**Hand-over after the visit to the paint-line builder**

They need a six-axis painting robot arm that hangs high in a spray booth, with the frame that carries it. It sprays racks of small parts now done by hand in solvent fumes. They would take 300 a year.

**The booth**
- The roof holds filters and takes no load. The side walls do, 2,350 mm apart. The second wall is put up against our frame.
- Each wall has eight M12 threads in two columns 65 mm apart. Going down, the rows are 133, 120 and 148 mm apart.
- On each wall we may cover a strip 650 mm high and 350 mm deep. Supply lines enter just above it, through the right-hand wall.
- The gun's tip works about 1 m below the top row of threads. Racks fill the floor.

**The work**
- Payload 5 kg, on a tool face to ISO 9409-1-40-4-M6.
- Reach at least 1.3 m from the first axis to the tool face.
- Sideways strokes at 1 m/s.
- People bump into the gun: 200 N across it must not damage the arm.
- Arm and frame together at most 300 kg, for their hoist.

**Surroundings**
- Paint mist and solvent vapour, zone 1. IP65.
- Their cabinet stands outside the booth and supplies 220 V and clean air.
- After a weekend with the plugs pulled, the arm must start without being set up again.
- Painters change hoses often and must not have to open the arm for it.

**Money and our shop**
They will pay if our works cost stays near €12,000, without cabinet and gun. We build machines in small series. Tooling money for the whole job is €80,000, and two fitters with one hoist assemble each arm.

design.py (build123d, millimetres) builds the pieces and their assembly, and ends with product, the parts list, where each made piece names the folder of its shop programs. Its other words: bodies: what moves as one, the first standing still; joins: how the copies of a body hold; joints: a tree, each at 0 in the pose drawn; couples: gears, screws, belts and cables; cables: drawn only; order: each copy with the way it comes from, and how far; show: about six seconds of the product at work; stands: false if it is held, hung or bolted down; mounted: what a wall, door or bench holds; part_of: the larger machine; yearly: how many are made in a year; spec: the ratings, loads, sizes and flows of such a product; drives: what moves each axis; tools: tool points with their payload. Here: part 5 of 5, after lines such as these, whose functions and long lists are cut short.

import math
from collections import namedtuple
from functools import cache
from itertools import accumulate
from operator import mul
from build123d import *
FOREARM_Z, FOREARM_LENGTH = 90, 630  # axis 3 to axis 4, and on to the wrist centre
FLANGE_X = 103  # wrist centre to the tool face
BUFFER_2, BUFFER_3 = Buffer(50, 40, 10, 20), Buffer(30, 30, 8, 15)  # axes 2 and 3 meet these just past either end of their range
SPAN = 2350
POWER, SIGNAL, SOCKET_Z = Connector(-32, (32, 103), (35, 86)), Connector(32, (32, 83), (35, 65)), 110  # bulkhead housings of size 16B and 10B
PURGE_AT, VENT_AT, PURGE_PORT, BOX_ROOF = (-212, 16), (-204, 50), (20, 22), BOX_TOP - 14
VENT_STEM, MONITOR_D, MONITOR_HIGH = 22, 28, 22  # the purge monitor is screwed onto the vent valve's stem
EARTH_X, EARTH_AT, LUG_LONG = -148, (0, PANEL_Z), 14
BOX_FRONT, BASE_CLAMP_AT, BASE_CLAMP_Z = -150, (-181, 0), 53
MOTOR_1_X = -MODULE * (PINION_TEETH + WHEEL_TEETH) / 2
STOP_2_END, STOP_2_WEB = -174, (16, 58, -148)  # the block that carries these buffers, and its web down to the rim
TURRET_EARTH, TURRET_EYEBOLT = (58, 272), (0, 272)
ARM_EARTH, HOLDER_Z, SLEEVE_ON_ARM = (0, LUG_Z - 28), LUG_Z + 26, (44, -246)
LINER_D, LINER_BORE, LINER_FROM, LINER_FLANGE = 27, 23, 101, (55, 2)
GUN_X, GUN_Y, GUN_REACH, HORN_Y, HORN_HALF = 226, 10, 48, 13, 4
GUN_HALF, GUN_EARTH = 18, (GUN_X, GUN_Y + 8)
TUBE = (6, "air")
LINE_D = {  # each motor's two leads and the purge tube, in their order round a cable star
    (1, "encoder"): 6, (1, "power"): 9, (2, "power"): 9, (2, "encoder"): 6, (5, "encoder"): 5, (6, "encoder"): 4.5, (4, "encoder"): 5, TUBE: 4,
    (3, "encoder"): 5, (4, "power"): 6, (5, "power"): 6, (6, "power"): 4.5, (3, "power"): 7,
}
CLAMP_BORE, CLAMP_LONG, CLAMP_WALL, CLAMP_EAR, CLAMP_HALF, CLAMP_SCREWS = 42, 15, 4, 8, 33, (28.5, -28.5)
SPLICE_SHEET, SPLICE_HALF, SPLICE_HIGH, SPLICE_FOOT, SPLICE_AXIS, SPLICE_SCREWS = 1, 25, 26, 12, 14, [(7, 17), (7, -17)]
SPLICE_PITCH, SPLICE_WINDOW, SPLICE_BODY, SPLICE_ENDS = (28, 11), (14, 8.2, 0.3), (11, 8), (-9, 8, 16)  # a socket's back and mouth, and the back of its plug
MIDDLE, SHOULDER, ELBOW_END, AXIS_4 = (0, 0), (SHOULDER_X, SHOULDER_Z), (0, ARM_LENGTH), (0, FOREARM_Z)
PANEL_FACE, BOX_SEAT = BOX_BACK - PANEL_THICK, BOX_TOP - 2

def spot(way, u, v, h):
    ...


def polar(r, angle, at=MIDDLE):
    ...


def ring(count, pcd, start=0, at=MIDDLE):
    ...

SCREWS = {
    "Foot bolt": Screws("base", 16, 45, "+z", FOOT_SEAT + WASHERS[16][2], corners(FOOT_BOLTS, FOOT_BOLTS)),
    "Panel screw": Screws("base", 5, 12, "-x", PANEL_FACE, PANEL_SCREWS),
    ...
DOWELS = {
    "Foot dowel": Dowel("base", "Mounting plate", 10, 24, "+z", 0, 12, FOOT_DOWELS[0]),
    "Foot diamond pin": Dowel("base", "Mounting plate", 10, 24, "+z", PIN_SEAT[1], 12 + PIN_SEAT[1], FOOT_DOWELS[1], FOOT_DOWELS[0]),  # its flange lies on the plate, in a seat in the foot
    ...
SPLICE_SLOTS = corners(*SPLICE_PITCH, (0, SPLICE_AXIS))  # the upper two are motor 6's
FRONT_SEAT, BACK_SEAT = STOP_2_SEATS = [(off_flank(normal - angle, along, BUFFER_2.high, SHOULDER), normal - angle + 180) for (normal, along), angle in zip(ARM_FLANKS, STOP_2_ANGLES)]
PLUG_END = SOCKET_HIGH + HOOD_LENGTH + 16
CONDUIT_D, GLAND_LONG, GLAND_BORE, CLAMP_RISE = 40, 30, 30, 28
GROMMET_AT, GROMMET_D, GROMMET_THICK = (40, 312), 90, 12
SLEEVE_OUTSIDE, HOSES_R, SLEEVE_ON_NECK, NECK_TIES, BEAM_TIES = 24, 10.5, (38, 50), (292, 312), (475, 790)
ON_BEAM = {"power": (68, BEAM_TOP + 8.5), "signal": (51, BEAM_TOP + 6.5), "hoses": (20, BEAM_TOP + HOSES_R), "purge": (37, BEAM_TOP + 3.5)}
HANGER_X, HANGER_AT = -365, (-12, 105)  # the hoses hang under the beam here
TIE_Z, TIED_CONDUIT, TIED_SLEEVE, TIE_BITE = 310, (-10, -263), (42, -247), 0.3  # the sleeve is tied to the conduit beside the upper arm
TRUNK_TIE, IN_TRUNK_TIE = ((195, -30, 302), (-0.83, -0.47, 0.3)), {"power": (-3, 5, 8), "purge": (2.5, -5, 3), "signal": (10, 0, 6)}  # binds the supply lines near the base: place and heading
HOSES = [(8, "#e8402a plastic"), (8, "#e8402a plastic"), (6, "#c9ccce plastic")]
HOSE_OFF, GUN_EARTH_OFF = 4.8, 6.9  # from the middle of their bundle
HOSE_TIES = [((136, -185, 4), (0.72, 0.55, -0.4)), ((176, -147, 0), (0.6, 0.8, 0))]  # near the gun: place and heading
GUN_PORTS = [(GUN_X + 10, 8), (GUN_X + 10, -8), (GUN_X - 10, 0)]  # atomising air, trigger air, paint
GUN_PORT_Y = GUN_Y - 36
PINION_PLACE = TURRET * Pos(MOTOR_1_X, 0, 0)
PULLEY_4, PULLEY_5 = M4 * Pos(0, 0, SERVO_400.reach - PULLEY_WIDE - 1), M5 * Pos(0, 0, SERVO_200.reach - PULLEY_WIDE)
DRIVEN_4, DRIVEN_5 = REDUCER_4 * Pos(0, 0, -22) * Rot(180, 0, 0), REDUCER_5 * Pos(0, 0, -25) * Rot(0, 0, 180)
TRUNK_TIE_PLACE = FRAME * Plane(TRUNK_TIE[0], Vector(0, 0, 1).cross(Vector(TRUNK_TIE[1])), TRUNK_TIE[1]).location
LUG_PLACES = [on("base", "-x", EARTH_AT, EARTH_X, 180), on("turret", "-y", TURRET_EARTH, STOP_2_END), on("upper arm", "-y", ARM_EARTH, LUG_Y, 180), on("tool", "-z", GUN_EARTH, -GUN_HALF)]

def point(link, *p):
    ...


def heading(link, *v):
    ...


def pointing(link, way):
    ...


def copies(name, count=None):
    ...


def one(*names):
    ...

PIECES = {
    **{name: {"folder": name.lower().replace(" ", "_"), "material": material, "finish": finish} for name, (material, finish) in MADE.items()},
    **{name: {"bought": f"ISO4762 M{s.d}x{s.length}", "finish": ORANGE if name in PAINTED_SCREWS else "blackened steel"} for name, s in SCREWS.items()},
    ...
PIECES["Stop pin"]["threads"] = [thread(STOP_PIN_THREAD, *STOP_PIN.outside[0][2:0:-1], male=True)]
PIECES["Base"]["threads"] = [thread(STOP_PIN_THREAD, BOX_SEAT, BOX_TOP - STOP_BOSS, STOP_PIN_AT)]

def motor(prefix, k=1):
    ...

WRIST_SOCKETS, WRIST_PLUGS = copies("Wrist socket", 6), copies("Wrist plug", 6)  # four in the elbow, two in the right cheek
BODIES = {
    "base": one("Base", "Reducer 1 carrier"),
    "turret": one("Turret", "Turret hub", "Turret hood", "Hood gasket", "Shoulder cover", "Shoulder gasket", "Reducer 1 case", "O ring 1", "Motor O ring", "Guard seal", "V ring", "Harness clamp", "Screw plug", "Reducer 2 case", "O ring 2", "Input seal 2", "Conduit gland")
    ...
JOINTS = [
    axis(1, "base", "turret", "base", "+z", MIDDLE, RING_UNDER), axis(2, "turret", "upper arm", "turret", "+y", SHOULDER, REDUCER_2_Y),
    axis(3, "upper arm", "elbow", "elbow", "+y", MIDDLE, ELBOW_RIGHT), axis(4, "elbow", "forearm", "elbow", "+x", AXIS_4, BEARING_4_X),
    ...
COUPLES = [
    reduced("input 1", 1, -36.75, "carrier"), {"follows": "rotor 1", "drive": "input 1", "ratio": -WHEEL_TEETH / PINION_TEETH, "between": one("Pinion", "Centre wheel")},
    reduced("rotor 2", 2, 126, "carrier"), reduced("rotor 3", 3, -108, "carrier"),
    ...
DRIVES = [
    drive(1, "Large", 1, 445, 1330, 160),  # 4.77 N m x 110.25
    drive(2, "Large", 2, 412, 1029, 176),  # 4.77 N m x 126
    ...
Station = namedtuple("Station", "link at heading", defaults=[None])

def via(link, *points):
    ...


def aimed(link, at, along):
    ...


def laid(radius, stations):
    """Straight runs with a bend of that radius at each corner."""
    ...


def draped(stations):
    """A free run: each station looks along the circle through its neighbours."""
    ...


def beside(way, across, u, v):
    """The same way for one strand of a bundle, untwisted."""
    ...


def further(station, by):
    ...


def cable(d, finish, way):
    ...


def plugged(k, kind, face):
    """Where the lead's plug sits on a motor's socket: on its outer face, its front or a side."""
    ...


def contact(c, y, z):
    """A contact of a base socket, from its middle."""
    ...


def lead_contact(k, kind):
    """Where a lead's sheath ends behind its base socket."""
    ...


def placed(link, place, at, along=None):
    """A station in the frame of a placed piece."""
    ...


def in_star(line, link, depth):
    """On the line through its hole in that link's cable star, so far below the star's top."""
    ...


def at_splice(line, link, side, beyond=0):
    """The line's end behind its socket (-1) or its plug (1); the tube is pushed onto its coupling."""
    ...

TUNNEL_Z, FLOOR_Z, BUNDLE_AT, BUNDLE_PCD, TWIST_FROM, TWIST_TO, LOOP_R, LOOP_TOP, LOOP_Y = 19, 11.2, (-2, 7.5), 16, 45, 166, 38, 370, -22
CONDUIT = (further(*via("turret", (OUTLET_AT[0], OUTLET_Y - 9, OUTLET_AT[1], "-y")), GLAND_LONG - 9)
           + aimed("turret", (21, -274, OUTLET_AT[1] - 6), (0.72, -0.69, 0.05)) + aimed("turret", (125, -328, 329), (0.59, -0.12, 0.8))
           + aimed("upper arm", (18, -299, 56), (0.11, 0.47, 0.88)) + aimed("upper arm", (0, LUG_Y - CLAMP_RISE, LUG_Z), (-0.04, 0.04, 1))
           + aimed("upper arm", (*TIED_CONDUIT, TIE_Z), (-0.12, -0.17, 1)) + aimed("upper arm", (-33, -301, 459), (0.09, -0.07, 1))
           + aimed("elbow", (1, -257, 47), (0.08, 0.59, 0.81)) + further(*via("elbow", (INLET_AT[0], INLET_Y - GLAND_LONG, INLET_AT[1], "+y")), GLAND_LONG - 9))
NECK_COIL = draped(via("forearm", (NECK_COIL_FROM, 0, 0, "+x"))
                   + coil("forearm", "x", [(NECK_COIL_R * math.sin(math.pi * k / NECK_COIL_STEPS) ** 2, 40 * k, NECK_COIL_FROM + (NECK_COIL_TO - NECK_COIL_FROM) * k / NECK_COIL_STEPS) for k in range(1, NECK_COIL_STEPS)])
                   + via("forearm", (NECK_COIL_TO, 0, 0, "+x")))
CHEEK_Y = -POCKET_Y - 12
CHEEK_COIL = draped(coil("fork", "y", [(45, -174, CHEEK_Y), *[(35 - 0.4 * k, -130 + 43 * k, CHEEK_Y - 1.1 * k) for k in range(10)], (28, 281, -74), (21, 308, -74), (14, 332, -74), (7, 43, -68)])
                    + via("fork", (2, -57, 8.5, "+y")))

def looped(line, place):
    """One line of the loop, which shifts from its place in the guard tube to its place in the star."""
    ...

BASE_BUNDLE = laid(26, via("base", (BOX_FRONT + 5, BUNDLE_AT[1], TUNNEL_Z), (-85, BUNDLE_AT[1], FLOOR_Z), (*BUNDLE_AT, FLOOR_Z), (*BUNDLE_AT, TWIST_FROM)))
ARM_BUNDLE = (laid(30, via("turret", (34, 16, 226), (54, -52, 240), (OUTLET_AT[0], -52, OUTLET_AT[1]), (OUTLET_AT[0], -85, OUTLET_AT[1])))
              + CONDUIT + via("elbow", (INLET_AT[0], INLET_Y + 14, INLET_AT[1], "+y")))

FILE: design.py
TURRET_LEADS = {  # place in the tunnel and in the guard tube, depth under the clamp's top at which it turns off, way to the motor
    (1, "power"): ((-19, 12), (4, -12.5), 78, via("turret", (MOTOR_1_X, 56, 215)) + plugged(1, "power", "+z")),
    (1, "encoder"): ((-28, 19), (-11, -9.5), 56, via("turret", (MOTOR_1_X, 72, 235), (MOTOR_1_X, 72, 328)) + plugged(1, "encoder", "+x")),
    (2, "power"): ((-10, 12), (12.5, -3), 51, via("turret", (72, 62, 240), (92, 45, 300), (102, 113.5, 320)) + plugged(2, "power", "+y")),
    (2, "encoder"): ((25, 12), (13, 7), 39, via("turret", (70, 38, 252), (114, 44, 306), (116, 146, 328)) + plugged(2, "encoder", "+y")),
}
ARM_LEADS = {  # straight run behind the elbow's gland, way to the motor
    (3, "power"): (30, via("elbow", (0, 22, 44.8)) + plugged(3, "power", "+z")),
    (3, "encoder"): (30, via("elbow", (36, 0, 44), (32, 35, 32), (32, 102.5, 33.6)) + plugged(3, "encoder", "-y")),
    (4, "power"): (20, via("elbow", (-1, -26, 123.4)) + plugged(4, "power", "-y")),
    (4, "encoder"): (32, via("elbow", (-27, -40, 131)) + plugged(4, "encoder", "-y")),
}
FLYING_LEADS = {  # place in the cheek's coil, way through the wrist body
    (6, "power"): (polar(2.7, 180), via("wrist", (8, -22.4, 0)) + plugged(6, "power", "+z")),
    (6, "encoder"): (polar(2.7, 60), via("wrist", (8, -22.6, 6.6), (-32, -22.6, 6.6), (-44, -22.2, 0))),
    TUBE: (polar(2.7, -60), via("wrist", (8, -22.6, -6.6), (-60, -22.6, -6.6))),
}
WRIST_LEADS = {  # place in the splice plates, way from the fork's root: to motor 5, or past it and through its window to the right cheek
    (5, "power"): (SPLICE_SLOTS[3], via("fork", (-178, -21, 0)) + plugged(5, "power", "+x")),
    (5, "encoder"): (SPLICE_SLOTS[2], via("fork", (-170, 4, 22), (-170, -47, 0)) + plugged(5, "encoder", "+x")),
    **{line: (slot, via("fork", (-165, -4, z - 4), (-165, CHEEK_Y, z))) for line, slot, z in (((6, "power"), SPLICE_SLOTS[0], -13), (TUBE, (0, SPLICE_AXIS), -18), ((6, "encoder"), SPLICE_SLOTS[1], -23))},
}
BUNDLE_START = -65
CONDUIT_ORDER = [(4, "power"), (6, "power"), TUBE, (5, "power"), (3, "encoder"), (5, "encoder"), (4, "encoder"), (6, "encoder"), (3, "power")]
IN_BUNDLE = dict(zip([line for line in LINE_D if line not in TURRET_LEADS], [*ring(8, BUNDLE_PCD, BUNDLE_START), MIDDLE]))
IN_CONDUIT = dict(zip(CONDUIT_ORDER, [*ring(8, BUNDLE_PCD), MIDDLE]))
LINER_PITCH = 9
LEAD_FINISH = {"power": "#e07818 rubber", "encoder": "#2c7a3c rubber", "air": "#3070c0 plastic"}
EARTH_D, EARTH_FINISH = 3.6, "#9bb52a plastic"


def lead(line, way):
    return cable(LINE_D[line], LEAD_FINISH[line[1]], way)


def bent(line, stations):
    return laid(3.3 * LINE_D[line], stations)


def through_base_clamp(line):
    """From its socket, or from the purge union, down through the base clamp."""
    if line == TUBE:
        return bent(line, via("base", (*PURGE_AT, BOX_ROOF + 2), (*PURGE_AT, BOX_ROOF - 25)) + in_star(line, "base", -70) + in_star(line, "base", CLAMP_LONG))
    start = lead_contact(*line)
    return bent(line, via("base", start) + in_star(line, "base", BASE_CLAMP_Z + CLAMP_LONG - start[2]) + in_star(line, "base", CLAMP_LONG))


def turret_lead(line):
    (y, z), place, depth, tail = TURRET_LEADS[line]
    *head, clamped = through_base_clamp(line)
    floor = in_star(line, "base", BASE_CLAMP_Z + CLAMP_LONG - z - 1) + via("base", (BOX_FRONT + 15, y, z + 1), (-45, y, z), (*place, z - 4), (*place, TWIST_FROM))
    *loop, gripped = looped(line, place)
    return lead(line, head + bent(line, [clamped] + floor) + loop + bent(line, [gripped] + in_star(line, "turret", depth) + tail))


def arm_lead(line):
    (u, v), (straight, tail) = IN_BUNDLE[line], ARM_LEADS.get(line) or (20, at_splice(line, "elbow", -1, 21) + at_splice(line, "elbow", -1))
    floor = beside(BASE_BUNDLE, Vector(pointing("base", "-z")), u, v)
    *strand, last = beside(ARM_BUNDLE, Vector(pointing("turret", "+z")), *IN_CONDUIT[line])
    return lead(line, through_base_clamp(line) + floor + looped(line, (BUNDLE_AT[0] + u, BUNDLE_AT[1] + v)) + strand + bent(line, further(last, straight) + tail))


def wrist_lead(line):
    (y, z), tail = WRIST_LEADS[line]
    y, z = y * LINER_PITCH / SPLICE_PITCH[0], (z - SPLICE_AXIS) * LINER_PITCH / SPLICE_PITCH[1]
    *strand, last = beside(NECK_COIL, Vector(pointing("forearm", "+y")), y, z)
    end = at_splice(line, "fork", -1, 12) + at_splice(line, "fork", -1) if line in FLYING_LEADS else []
    return lead(line, at_splice(line, "elbow", 1) + via("elbow", (LINER_FROM + 9, y, FOREARM_Z + z, "+x")) + strand + bent(line, further(last, 8) + tail + end))


def flying_lead(line):
    place, tail = FLYING_LEADS[line]
    _, *strand, last = beside(CHEEK_COIL, Vector(pointing("fork", "+y")), *place)
    return lead(line, at_splice(line, "fork", 1) + strand + bent(line, further(last, 6) + tail))


def at_lug(k, link, toward=-1):
    """The mouth of an earth lug, which a lead enters or leaves."""
    mouth, eye = ((LUG_PLACES[k] * Pos(0, y, 2.5)).position for y in (LUG_LONG, 0))
    return [Station(link, mouth, (mouth - eye).normalized() * toward)]


def earth_lead():
    """From the power socket's earth frame to the base."""
    x, y, z = contact(POWER, 0, 36)
    return cable(EARTH_D, EARTH_FINISH, laid(12, via("base", (x, y, z), (x + 20, y, z), (EARTH_X - 14, EARTH_AT[0], z)) + at_lug(0, "base")))


def earth_strap():
    """From the turret along the conduit to the upper arm."""
    along = beside(CONDUIT, Vector(pointing("turret", "-z")), *polar((CONDUIT_D + EARTH_D) / 2 + 2, 130))[3:4]
    rise = via("turret", (TURRET_EARTH[0] + 3, STOP_2_END - 28, TURRET_EARTH[1] + 36))
    return cable(EARTH_D, EARTH_FINISH, draped(at_lug(1, "turret", 1) + rise + along + via("upper arm", (14, -270, 50)) + at_lug(2, "upper arm")))


def monitor_lead():
    """Its two contacts, to the signal socket."""
    x, y, z = contact(SIGNAL, -12, 30)
    start, level = VENT_AT[1] - MONITOR_D / 2 - 3, BOX_ROOF - MONITOR_HIGH + 5
    return cable(3.5, "#3070c0 rubber", laid(11, via("base", (VENT_AT[0], start, level), (VENT_AT[0], y - 1, level), (VENT_AT[0] - 6, y, z - 6), (x, y, z))))


def along_beam(line, *stations):
    return via("frame", *[(x, *ON_BEAM[line], "-x") for x in stations])


def from_wall(y, z):
    return via("frame", (SPAN / 2 - GROMMET_THICK, GROMMET_AT[0] + y, GROMMET_AT[1] + z))


def tied(line):
    return placed("frame", TRUNK_TIE_PLACE, (*IN_TRUNK_TIE[line][:2], 0), (0, 0, 1))


def trunk(line, y, wall):
    d = 2 * IN_TRUNK_TIE[line][2]
    rise, end = 3.2 * d, PANEL_FACE - PLUG_END
    top = via("base", (end - rise, y + rise, SOCKET_Z, "-y"), (*polar(rise, 225, (end, y + rise)), SOCKET_Z), (end, y, SOCKET_Z, "+x"))
    return cable(d, "black rubber", draped(from_wall(*wall) + along_beam(line, 950, 460) + via("frame", (330, ON_BEAM[line][0] - 16, 292)) + tied(line) + top))


def purge_hose():
    x, y, z = PURGE_AT[0] - PURGE_PORT[0], PURGE_AT[1], BOX_SEAT + PURGE_PORT[1]
    return cable(6, "black plastic", draped(from_wall(-8, -8) + along_beam("purge", 950, 460) + via("frame", (330, 22, 283), (255, -2, 286)) + tied("purge") + via("base", (x - 75, y + 45, z - 25), (x, y, z, "+x"))))


# The hoses lie on the upper beam, wind half round it behind the mounting plate and pass the hanger. Their sleeve is held on the upper arm and on the neck only, and hangs free between:
#   1.4 m from the hanger to the sleeve holder, in a bight between the beams and another under the shoulder; axes 1 and 2 at their ends take up 1.23 m;
#   1.08 m from the conduit tie to the neck ties, in an arch over the elbow; axes 3 and 4 at their ends take up 0.93 m;
#   0.74 m from the neck ties to the gun, in a bow beside the wrist
FEED = (from_wall(-14, 18) + along_beam("hoses", 950, BEAM_TIES[0], 160) + via("frame", (30, 88, 275), (-70, 123, 238), (-180, 115, 158), (-285, 25, 138))
        + aimed("frame", (HANGER_X, *HANGER_AT), (-0.6, 0, -0.8)))
SLEEVE = draped(aimed("frame", (-408, 50, 15), (-0.12, 0.8, -0.6)) + via("frame", (-387, 168, -23), (-265, 215, -77), (-204, 80, -138), (-266, -89, -132)) + via("turret", (195, -239, 245))
                + via("upper arm", (135, -258, 7), (*SLEEVE_ON_ARM, HOLDER_Z, "+z"), (*TIED_SLEEVE, TIE_Z, "+z"), (114, -220, 529))
                + via("elbow", (20, -229, 185), (-24, -105, 367), (147, 0, 279))
                + via("forearm", (177, 11, 135)) + aimed("forearm", (sum(NECK_TIES) / 2, *SLEEVE_ON_NECK), (1, -0.15, 0))
                + aimed("forearm", (379, -22, 89), (0.21, -0.75, 0.62)) + aimed("forearm", (430, -150, 182), (0.62, -0.62, 0.48)))
TAPE_D, TAPE_LONG = SLEEVE_OUTSIDE + 2, 20  # binds each end of the sleeve
HOSE_WAY = draped(FEED + SLEEVE + aimed("forearm", (541, -197, 160), (0.72, -0.1, -0.68)) + [station for tie in HOSE_TIES for station in aimed("tool", *tie)])
HOSE_START, PAINT_BIGHT = 130, (545, -232, 156)


def hose(k):
    (d, finish), (x, z) = HOSES[k], GUN_PORTS[k]
    strand = beside(HOSE_WAY, Vector(0, 0, 1), *polar(HOSE_OFF, HOSE_START + 120 * k))
    if k == 2:
        strand[-3:-2] = via("forearm", PAINT_BIGHT)
    return cable(d, finish, draped(strand + via("tool", (x - 8, -85, z), (x, GUN_PORT_Y, z, "+y"))))


def gun_earth():
    """From the cabinet's earth bar, between the hoses, to the gun's own earth screw."""
    strand = beside(HOSE_WAY, Vector(0, 0, 1), *polar(GUN_EARTH_OFF, HOSE_START + 180))
    return cable(EARTH_D, EARTH_FINISH, draped(strand + via("tool", (GUN_X - 8, -85, -GUN_HALF)) + at_lug(3, "tool")))


# Electrics. The cabinet outside the booth holds isolator, contactors, safety relay, purge timer, six servo drives and the valves.
#   Motor rails: 3 x 0-220 V from drives 1 to 6; rated / peak 8.5 / 25 A (motors 1, 2), 4.2 / 13 A (3), 2.6 / 8 A (4), 1.6 / 5 A (5), 1.1 / 3.3 A (6).
#   Brake rail: 24 V, 3 A from the cabinet's supply; each drive's brake output switches its own coil (0.3 to 0.8 A).
#   Encoder rail: 5 V, 0.2 A from each drive, with its RS-485 pair.
#   There is no backup rail: each encoder counts turns by the pulses of its own Wiegand wire, so the counts last with the plugs pulled.
#   Power trunk, 16 mm, to the power socket: the phases of motors 1 and 2 on its 40 A poles, of motors 3 and 4 on 16 A, the others and the brakes on 10 A or more.
#   From there one lead a motor with U, V, W, earth and the brake pair, 1.5 mm2 (9 mm), 0.75 (7), 0.5 (6), 0.34 (4.5).
#   Signal trunk, 12 mm, to the smaller signal socket, which the power plug can't enter: then one shielded lead an encoder with 5 V and data pairs.
#   Emergency stops, door switch, enabling switch and both contacts of the purge monitor feed the safety relay, which opens the contactors and drops the brakes.
#   The leads of motors 5 and 6 part in the elbow, and those of motor 6 again in the right cheek. Each lead has its own coded connector, 11 x 8, which passes liner and bush beside the other leads.
#   It is moulded onto the sheath, so pull and twist go through its body into the splice plate, not into its contacts.
#   Each drive has its own breaker, and the 24 V rail a 4 A fuse.
#   Earth, 2.5 mm2, each lug on a screw of its own: power socket to base, turret to upper arm, cabinet to gun. Each motor's earth core bonds the link that it is bolted to.
#   Purge: 40 l/min of clean air go from the purge union by the 4 mm tube to the wrist cap, and flow back past all six motors through journal, liner, conduit and guard tube.
#   They leave by the purge monitor and the vent valve, which opens at 5 mbar: so the monitor's contacts close only with both flow and overpressure.
#   The timer gives the motor, brake and encoder rails free after 5 minutes of that, six changes of the arm's 32 litres; if the contacts open, it cuts them and starts again.
#   The gun has no electrics: atomising air, paint and trigger air reach it by three hoses.
CABLES = [
    trunk("power", POWER.y, (24, -4)), trunk("signal", SIGNAL.y, (8, -22)),
    *map(turret_lead, TURRET_LEADS), *map(arm_lead, IN_BUNDLE), *map(wrist_lead, WRIST_LEADS), *map(flying_lead, FLYING_LEADS),
    earth_lead(), earth_strap(), gun_earth(), purge_hose(), monitor_lead(),
    cable(CONDUIT_D, "black rubber", CONDUIT), cable(SLEEVE_OUTSIDE, "black rubber", SLEEVE), *[hose(k) for k in range(len(HOSES))],
    cable(TAPE_D, "white plastic", further(SLEEVE[0], TAPE_LONG)), cable(TAPE_D, "black plastic", further(SLEEVE[-1], -TAPE_LONG)[::-1]),
]


def put(names, link=None, way=None, travel=60, **more):
    names = [n if n[0] == "@" or n.rpartition("-")[2].isdigit() else f"{n}-1" for n in ([names] if isinstance(names, str) else names)]
    return {"put": names, **({"from": pointing(link, way), "travel": travel} if link else {}), **more}


def screw_in(*names, extra=10):
    return [put(copies(n), SCREWS[n].link, SCREWS[n].way, SCREWS[n].length + extra) for n in names]


def from_side(name, reach, pieces=None):
    """Screws under an overhang, or their washers, come in from the side and then along their axis."""
    s = SCREWS[name]
    along = [c * (s.length + 10) for c in pointing(s.link, s.way)]
    return [{"put": [copy], "path": [along, [c * reach for c in heading(s.link, *spot(s.way, *at, 0))]]} for copy, at in zip(copies(pieces or name, len(s.at)), s.at)]


def steered(names, link, *moves):
    """Pieces that come in round a corner; the moves lead from their place outward."""
    return put(names, path=[[round(c * math.hypot(*m), 2) for c in heading(link, *m)] for m in moves])


def pin(*names):
    return [put(n, DOWELS[n].link, DOWELS[n].way, DOWELS[n].length + 10) for n in names]


def group(name, steps, link, way, travel):
    return [{"group": name, "steps": steps}, put(f"@{name}", link, way, travel)]


def whole_motor(prefix, k=1):
    return motor(prefix, k) + [f"{prefix} rotor-{k}"]


def whole_cycloid(k):
    return one(f"Reducer {k} case", f"Reducer {k} carrier", f"Reducer {k} input") + copies(f"Main bearing {k}", 2)


def whole_wave(k):
    return one(f"Reducer {k} case", f"Reducer {k} output", f"Reducer {k} input", f"Crossed rollers {k}")


def radial(name, place):
    return {"put": [name], "from": list((place * Pos(0, 1, 0)).position - place.position), "travel": 30}


def covered(gasket, cover, link, way, travel, *names):
    return [put(gasket, link, way, travel), put(cover, link, way, travel), *screw_in(*names, extra=travel)]


def splice_steps(k, link, way, travel):
    return group(f"splice {k}", [put(f"Splice plate-{k}"), put(f"Tube coupling-{k}", link, "-x", 20), put(f"Coupling nut-{k}", link, "+x", 20)], link, way, travel)

WRIST_STEPS = [  # motor 6 has flying leads: they go ahead of it, through the journal, while the cap is off
    *group("twist motor", [put("Motor adapter"), put(whole_motor("Twist"), "wrist", "-x", 40), *screw_in("Motor 6 screw")], "wrist", "+x", 120),
    put(whole_wave(6), "wrist", "+x", 40), *screw_in("Case 6 screw", "Input 6 screw"),
    put("Wrist cap", "wrist", "-x", 20), *screw_in("Wrist cap screw"), *group("tool flange", [put("Tool flange"), *pin("Output 6 dowel")], "tool", "+x", 20), *screw_in("Flange screw"),
]
FORK_STEPS = [
    put("Wrist fork"), *pin("Fork dowel"), put("Cheek seal", "fork", "-y", 40), put(["Cheek bearing outer", "Cheek bearing inner"], "fork", "-y", 40),
    put("Wrist body", "fork", "+x", 130), *pin("Output 5 dowel"),
    put(whole_wave(5), "fork", "+y", 50), *screw_in("Case 5 screw"), *screw_in("Output 5 screw", extra=90), put("Wrist journal", "fork", "-y", 40), *screw_in("Journal screw"), put("Cable bush", "fork", "-y", 40),
    *WRIST_STEPS, *splice_steps(2, "fork", "-y", 30), *screw_in("Cheek splice screw"),
    put("Wrist pulley", "fork", "+y", 30), radial("Wrist pulley screw-1", DRIVEN_5),
    *group("bend motor", [put("Motor plate"), put(whole_motor("Bend"), "fork", "-y", 40), *screw_in("Motor 5 screw"), put("Motor pulley-2", "fork", "+y", 30), radial("Motor pulley screw-2", PULLEY_5)], "fork", "+y", 140),
    *screw_in("Plate screw"), put("Bend belt", in_place="wound"),
    *covered("Cheek gasket-1", "Cheek cover-1", "fork", "+y", 40, "Left cheek screw"),
]
ELBOW_STEPS = [
    put("Elbow housing"), put("Input seal 3", "elbow", "-y", 60), *pin("Case 3 dowel"),
    *group("reducer 3", [put(whole_cycloid(3)), put("O ring 3", "elbow", "+y", 60)], "elbow", "-y", 60), put("Elbow ring", "elbow", "-y", 60), *screw_in("Case 3 screw"),
    put(whole_motor("Elbow"), "elbow", "+y", 160), *screw_in("Motor 3 screw", "Input 3 screw"), put("Screw plug-6", "elbow", "+y", 120),
    *group("reducer 4", [put(whole_wave(4)), put("Hollow pulley", "elbow", "-x", 30), radial("Hollow pulley screw-1", DRIVEN_4)], "elbow", "+x", 60),
    *group("nose", [put("Nose"), put(["Nose bearing outer", "Nose bearing inner"], "elbow", "+x", 40), put("Nose seal", "elbow", "+x", 30)], "elbow", "+x", 50), *screw_in("Nose screw"),
    *group("spindle", [put("Forearm spindle"), *pin("Spindle dowel", "Collar dowel")], "elbow", "+x", 40), put("Cable liner", "elbow", "+x", 110), *screw_in("Spindle screw"),
    *splice_steps(1, "elbow", "+z", 90), *screw_in("Splice screw", extra=80), put("Conduit gland-2", "elbow", "-y", 30), put("Screw plug-4", "elbow", "-x", 20),
]
# With the fork on, the elbow and the right cheek are still open and motor 4 is out. Its belt is hung on the hollow pulley.
# The wrist's finished leads go in at the cheek one after another, plug first, through neck and liner; then all are plugged, and the covers close.
WIRING_STEPS = [
    steered(WRIST_SOCKETS[:4], "elbow", (-12, 0, 0), (0, 0, 90)), steered(WRIST_PLUGS[:4], "elbow", (9, 0, 0), (0, 0, 90)),
    steered(WRIST_SOCKETS[4:], "fork", (-12, 0, 0), (0, -30, 0)), steered(WRIST_PLUGS[4:], "fork", (9, 0, 0), (0, -30, 0)),
    *covered("Cheek gasket-2", "Cheek cover-2", "fork", "-y", 40, "Right cheek screw"), put(copies("Belt shim", 2), "elbow", "+z", 30),
    *group("roll motor", [put("Motor bracket"), put(whole_motor("Roll"), "elbow", "-x", 50), *screw_in("Motor 4 screw"), put("Motor pulley-1", "elbow", "+x", 30), radial("Motor pulley screw-1", PULLEY_4)], "elbow", "+z", 60),
    *screw_in("Bracket screw"), put("Roll belt", in_place="wound"),
    *covered("Cap gasket", "Elbow cap", "elbow", "+y", 70, "Elbow cap screw"), *covered("Lid gasket", "Elbow lid", "elbow", "+z", 60, "Lid screw"),
]
CLAMP_STEPS = [  # the harness has been threaded, and a star put round it at each end of its twisting length
    {"group": "harness clamp", "steps": [put("Harness clamp"), put("Cable star-2", "turret", "-y", 30), put("Clamp cap-2", "turret", "-y", 30), *screw_in("Harness cap screw")]},
    steered("@harness clamp", "turret", (0, 0, 1), (-5, -4, 0), (0, 0, 80)), *screw_in("Harness screw", extra=50),
    put("Base clamp", "base", "-x", 100), put("Cable star-1", "base", "-x", 100), put("Clamp cap-1", "base", "-x", 100), *screw_in("Base clamp screw", extra=60),
]
DRIVE_1_STEPS = [
    put(whole_cycloid(1)), put("O ring 1", "base", "+z", 40), put("Centre wheel", "base", "+z", 30), *screw_in("Wheel screw"), put(["Wheel bearing outer", "Wheel bearing inner"], "base", "+z", 20),
    *group("hub", [put("Turret hub"), put("Guard seal", "base", "-z", 50), *pin("Hub dowel", "Hub diamond pin", "Ring dowel")], "base", "+z", 50), *screw_in("Ring screw"),
    put("Screw plug-1", "base", "+z", 60),
    put("Motor O ring", "base", "+z", 60), *group("motor 1", [put(whole_motor("Large")), put("Pinion", "base", "-z", 50), radial("Pinion screw-1", PINION_PLACE)], "base", "+z", 110), *screw_in("Motor 1 screw"),
]
PANEL_STEPS = [
    put("Connector panel"), put(["Power socket", "Power plug"], "base", "-x", 30), put(["Socket", "Plug"], "base", "-x", 30), *screw_in("Socket screw"),
]
ARM_STEPS = [
    put("Base"), put("Earth lug", "base", "-x", 100), *screw_in("Earth screw", extra=100), put(["Purge union", "Vent valve"], "base", "+z", 30), put("Stop pin", "base", "+z", 40),
    steered("Purge monitor", "base", (0, 0, -16), (0, -16, 0), (-70, 0, 0)), put("Stop sleeve", "base", "+z", 40),
    put("Screw plug-7", "base", "+y", 20), *pin("Carrier dowel"), put("Deck O ring", "base", "+z", 160), *group("drive 1", DRIVE_1_STEPS, "base", "+z", 170), *screw_in("Carrier screw"),
    *group("guard", [put("Guard tube"), put("Guard O ring", "base", "+z", 130)], "base", "-z", 170), *screw_in("Guard screw"),
    *group("turret", [put("Turret"), put("V ring", "base", "-z", 20)], "base", "+z", 170), put(copies("Turret washer", 6), "base", "+z", 20), *screw_in("Turret screw"),
    put("Screw plug-8", "turret", "-x", 20), *[steered(f"Shoulder buffer-{k}", "turret", tuple(spot("y", *polar(BUFFER_2.stud + 2, angle), 0)), (0, -70, 0)) for k, (_, angle) in enumerate(STOP_2_SEATS, 1)],
    put(["Conduit gland-1", "Earth lug-2"], "turret", "-y", 30), *screw_in("Turret earth screw"), *pin("Case 2 dowel"),
    put("Input seal 2", "turret", "-y", 80), *group("reducer 2", [put(whole_cycloid(2)), put("O ring 2", "turret", "+y", 60)], "turret", "-y", 90), *screw_in("Case 2 screw"),
    put(whole_motor("Large", 2), "turret", "+y", 170), *screw_in("Motor 2 screw", "Input 2 screw"), put("Screw plug-5", "turret", "+y", 130),
    *group("upper arm", [put("Upper arm"), put(copies("Output O ring", 2), "upper arm", "+y", 20), put("Buffer-1", "upper arm", "+x", 20), put("Buffer-2", "upper arm", "-x", 20),
                         *pin("Output 2 dowel", "Output 3 dowel")], "turret", "-y", 40),
    put(copies("Output 2 washer", 8), "upper arm", "-y", 70), *screw_in("Output 2 screw"),
    *group("elbow", ELBOW_STEPS, "elbow", "+y", 30), put(copies("Output 3 washer", 8), "upper arm", "-y", 70), *screw_in("Output 3 screw"),
    put(["Screw plug-2", "Screw plug-3"], "upper arm", "-y", 80), put(copies("Hub cap", 2), "upper arm", "-y", 20), *screw_in("Hub cap screw"),
    put(["Conduit clamp", "Sleeve holder", "Earth lug-3"], "upper arm", "-y", 20), put(copies("Foot bush", 4), "upper arm", "-y", 60), *screw_in("Clamp screw", "Holder screw", "Arm earth screw"),
    put("Forearm neck", "forearm", "+x", 20), *from_side("Collar screw", 60), *group("fork", FORK_STEPS, "forearm", "+x", 20), *from_side("Fork screw", 60), *WIRING_STEPS, *CLAMP_STEPS,
    *covered("Hood gasket", "Turret hood", "turret", "+z", 130, "Hood screw", "Long hood screw"), *covered("Shoulder gasket", "Shoulder cover", "turret", "+y", 90, "Shoulder cover screw"),
    put("Panel gasket", "base", "-x", 20), *group("panel", PANEL_STEPS, "base", "-x", 50), *screw_in("Panel screw"),
]
ORDER = [
    put("End plate-1"), put(copies("Cross beam", 2), "frame", "+x", 30), put("End plate-2", "frame", "+x", 30), put("Mounting plate", "frame", "-y", 30),
    *[step for way, numbers in (("+x", range(1, 9)), ("-x", range(9, 17))) for step in (put([f"Wall washer-{k}" for k in numbers], "frame", way, 20), put([f"Wall bolt-{k}" for k in numbers], "frame", way, 45))],
    *pin("Foot dowel", "Foot diamond pin"), *group("arm", ARM_STEPS, "base", "+z", 40), *from_side("Foot bolt", 150, "Foot washer"), *from_side("Foot bolt", 150),
    put("Tool dowel", "tool", "+x", 20), put("Gun bracket", "tool", "+x", 20), *screw_in("Tool screw"), put("Spray gun", "tool", "-y", 30), *screw_in("Gun screw"),
    put("Earth lug-4", "tool", "-z", 20), *screw_in("Gun earth screw"),
    put("Wall grommet", "frame", "-x", 30), put([*copies("Beam tie", 2), "Hose hanger", "Trunk tie"], in_place="tied"),
    put(["Conduit tie", *copies("Neck tie", 2), *copies("Hose tie", 2)], in_place="tied"),
]

JOINS = [
    *[[tie, "Cross beam-1", "tie"] for tie in [*copies("Beam tie", 2), "Hose hanger-1"]], *[[tie, "Forearm neck-1", "tie"] for tie in copies("Neck tie", 2)],
    *[[f"Cross beam-{k}", plate, "weld"] for k in (1, 2) for plate in ("End plate-1", "End plate-2", "Mounting plate-1")],  # MIG fillet welds
    *[[*one(name, p.host), "press"] for name, p in DOWELS.items()], [*one("Cable bush", "Wrist journal"), "snap"], [*one("Stop sleeve", "Stop pin"), "press"], [*one("Panel gasket", "Base"), "press"],
    *[[socket, "Splice plate-1", "snap"] for socket in WRIST_SOCKETS[:4]], *[[socket, "Splice plate-2", "snap"] for socket in WRIST_SOCKETS[4:]],
    # Dowels are m6 in reamed holes, and lip seals are sold 0.2 to 0.3 over their bores; both are drawn at the hole's size
    *[[*one(a, b), "press"] for a, b in (("Tool dowel", "Tool flange"), ("Guard seal", "Turret hub"), ("V ring", "Turret"), ("Input seal 2", "Turret"), ("Input seal 3", "Elbow housing"), ("Nose seal", "Nose"), ("Cheek seal", "Wrist fork"),
                                         ("Wheel bearing inner", "Centre wheel"), ("Nose bearing outer", "Nose"), ("Cheek bearing outer", "Wrist fork"))],
]


def move(seconds, *angles):
    return {"move": {f"axis {k}": angle for k, angle in enumerate(angles, 1)}, "seconds": seconds}


def stroke(*angles):
    return {**move(0.5, *angles), "steady": True}


product = {
    "name": "Six-axis painting robot on a booth frame",
    "yearly": 300,
    "pieces": PIECES, "bodies": BODIES, "joins": JOINS, "joints": JOINTS, "couples": COUPLES, "drives": DRIVES, "cables": CABLES, "order": ORDER,
    "tools": [{"on": "Tool flange-1", "at": point("tool", FLANGE_X, 0, 0), "payload_kg": 5}],
    "show": [move(0.8, -32, 2, -14, -26, 3, 33), stroke(1, -10, -4, 0, 14, 0), stroke(36, 2, -13, 25, 4, -32),
             move(0.4, 36, 1, -30, 29, 20, -41), stroke(1, -10, -22, 0, 32, 0), stroke(-32, 2, -31, -30, 19, 43),
             move(0.8, -38, 9, -65, -87, -24, 90), move(1.0, 1, -14, -50, 0, 115, 0), move(1.0, 43, 9, -63, 87, -24, -90), move(1.0, 0, 0, 0, 0, 0, 0)],
    "stands": False, "mounted": copies("End plate", 2) + copies("Wall bolt", 16) + one("Wall grommet"), "part_of": "spray booth",
    "spec": {"grams": 253000,
             "volts": 220, "ip": 65, "loads": [{"on": "Spray gun-1", "newtons": 200, "way": pointing("tool", "+y"), "at": point("tool", GUN_X, GUN_Y, 0)}],
             "flows": [{"of": "paint", "bar": 3, "bore": 1, "in": point("tool", GUN_PORTS[2][0], GUN_PORT_Y + 2, 0), "out": point("tool", GUN_X + 42, GUN_Y, 0)}]},
}
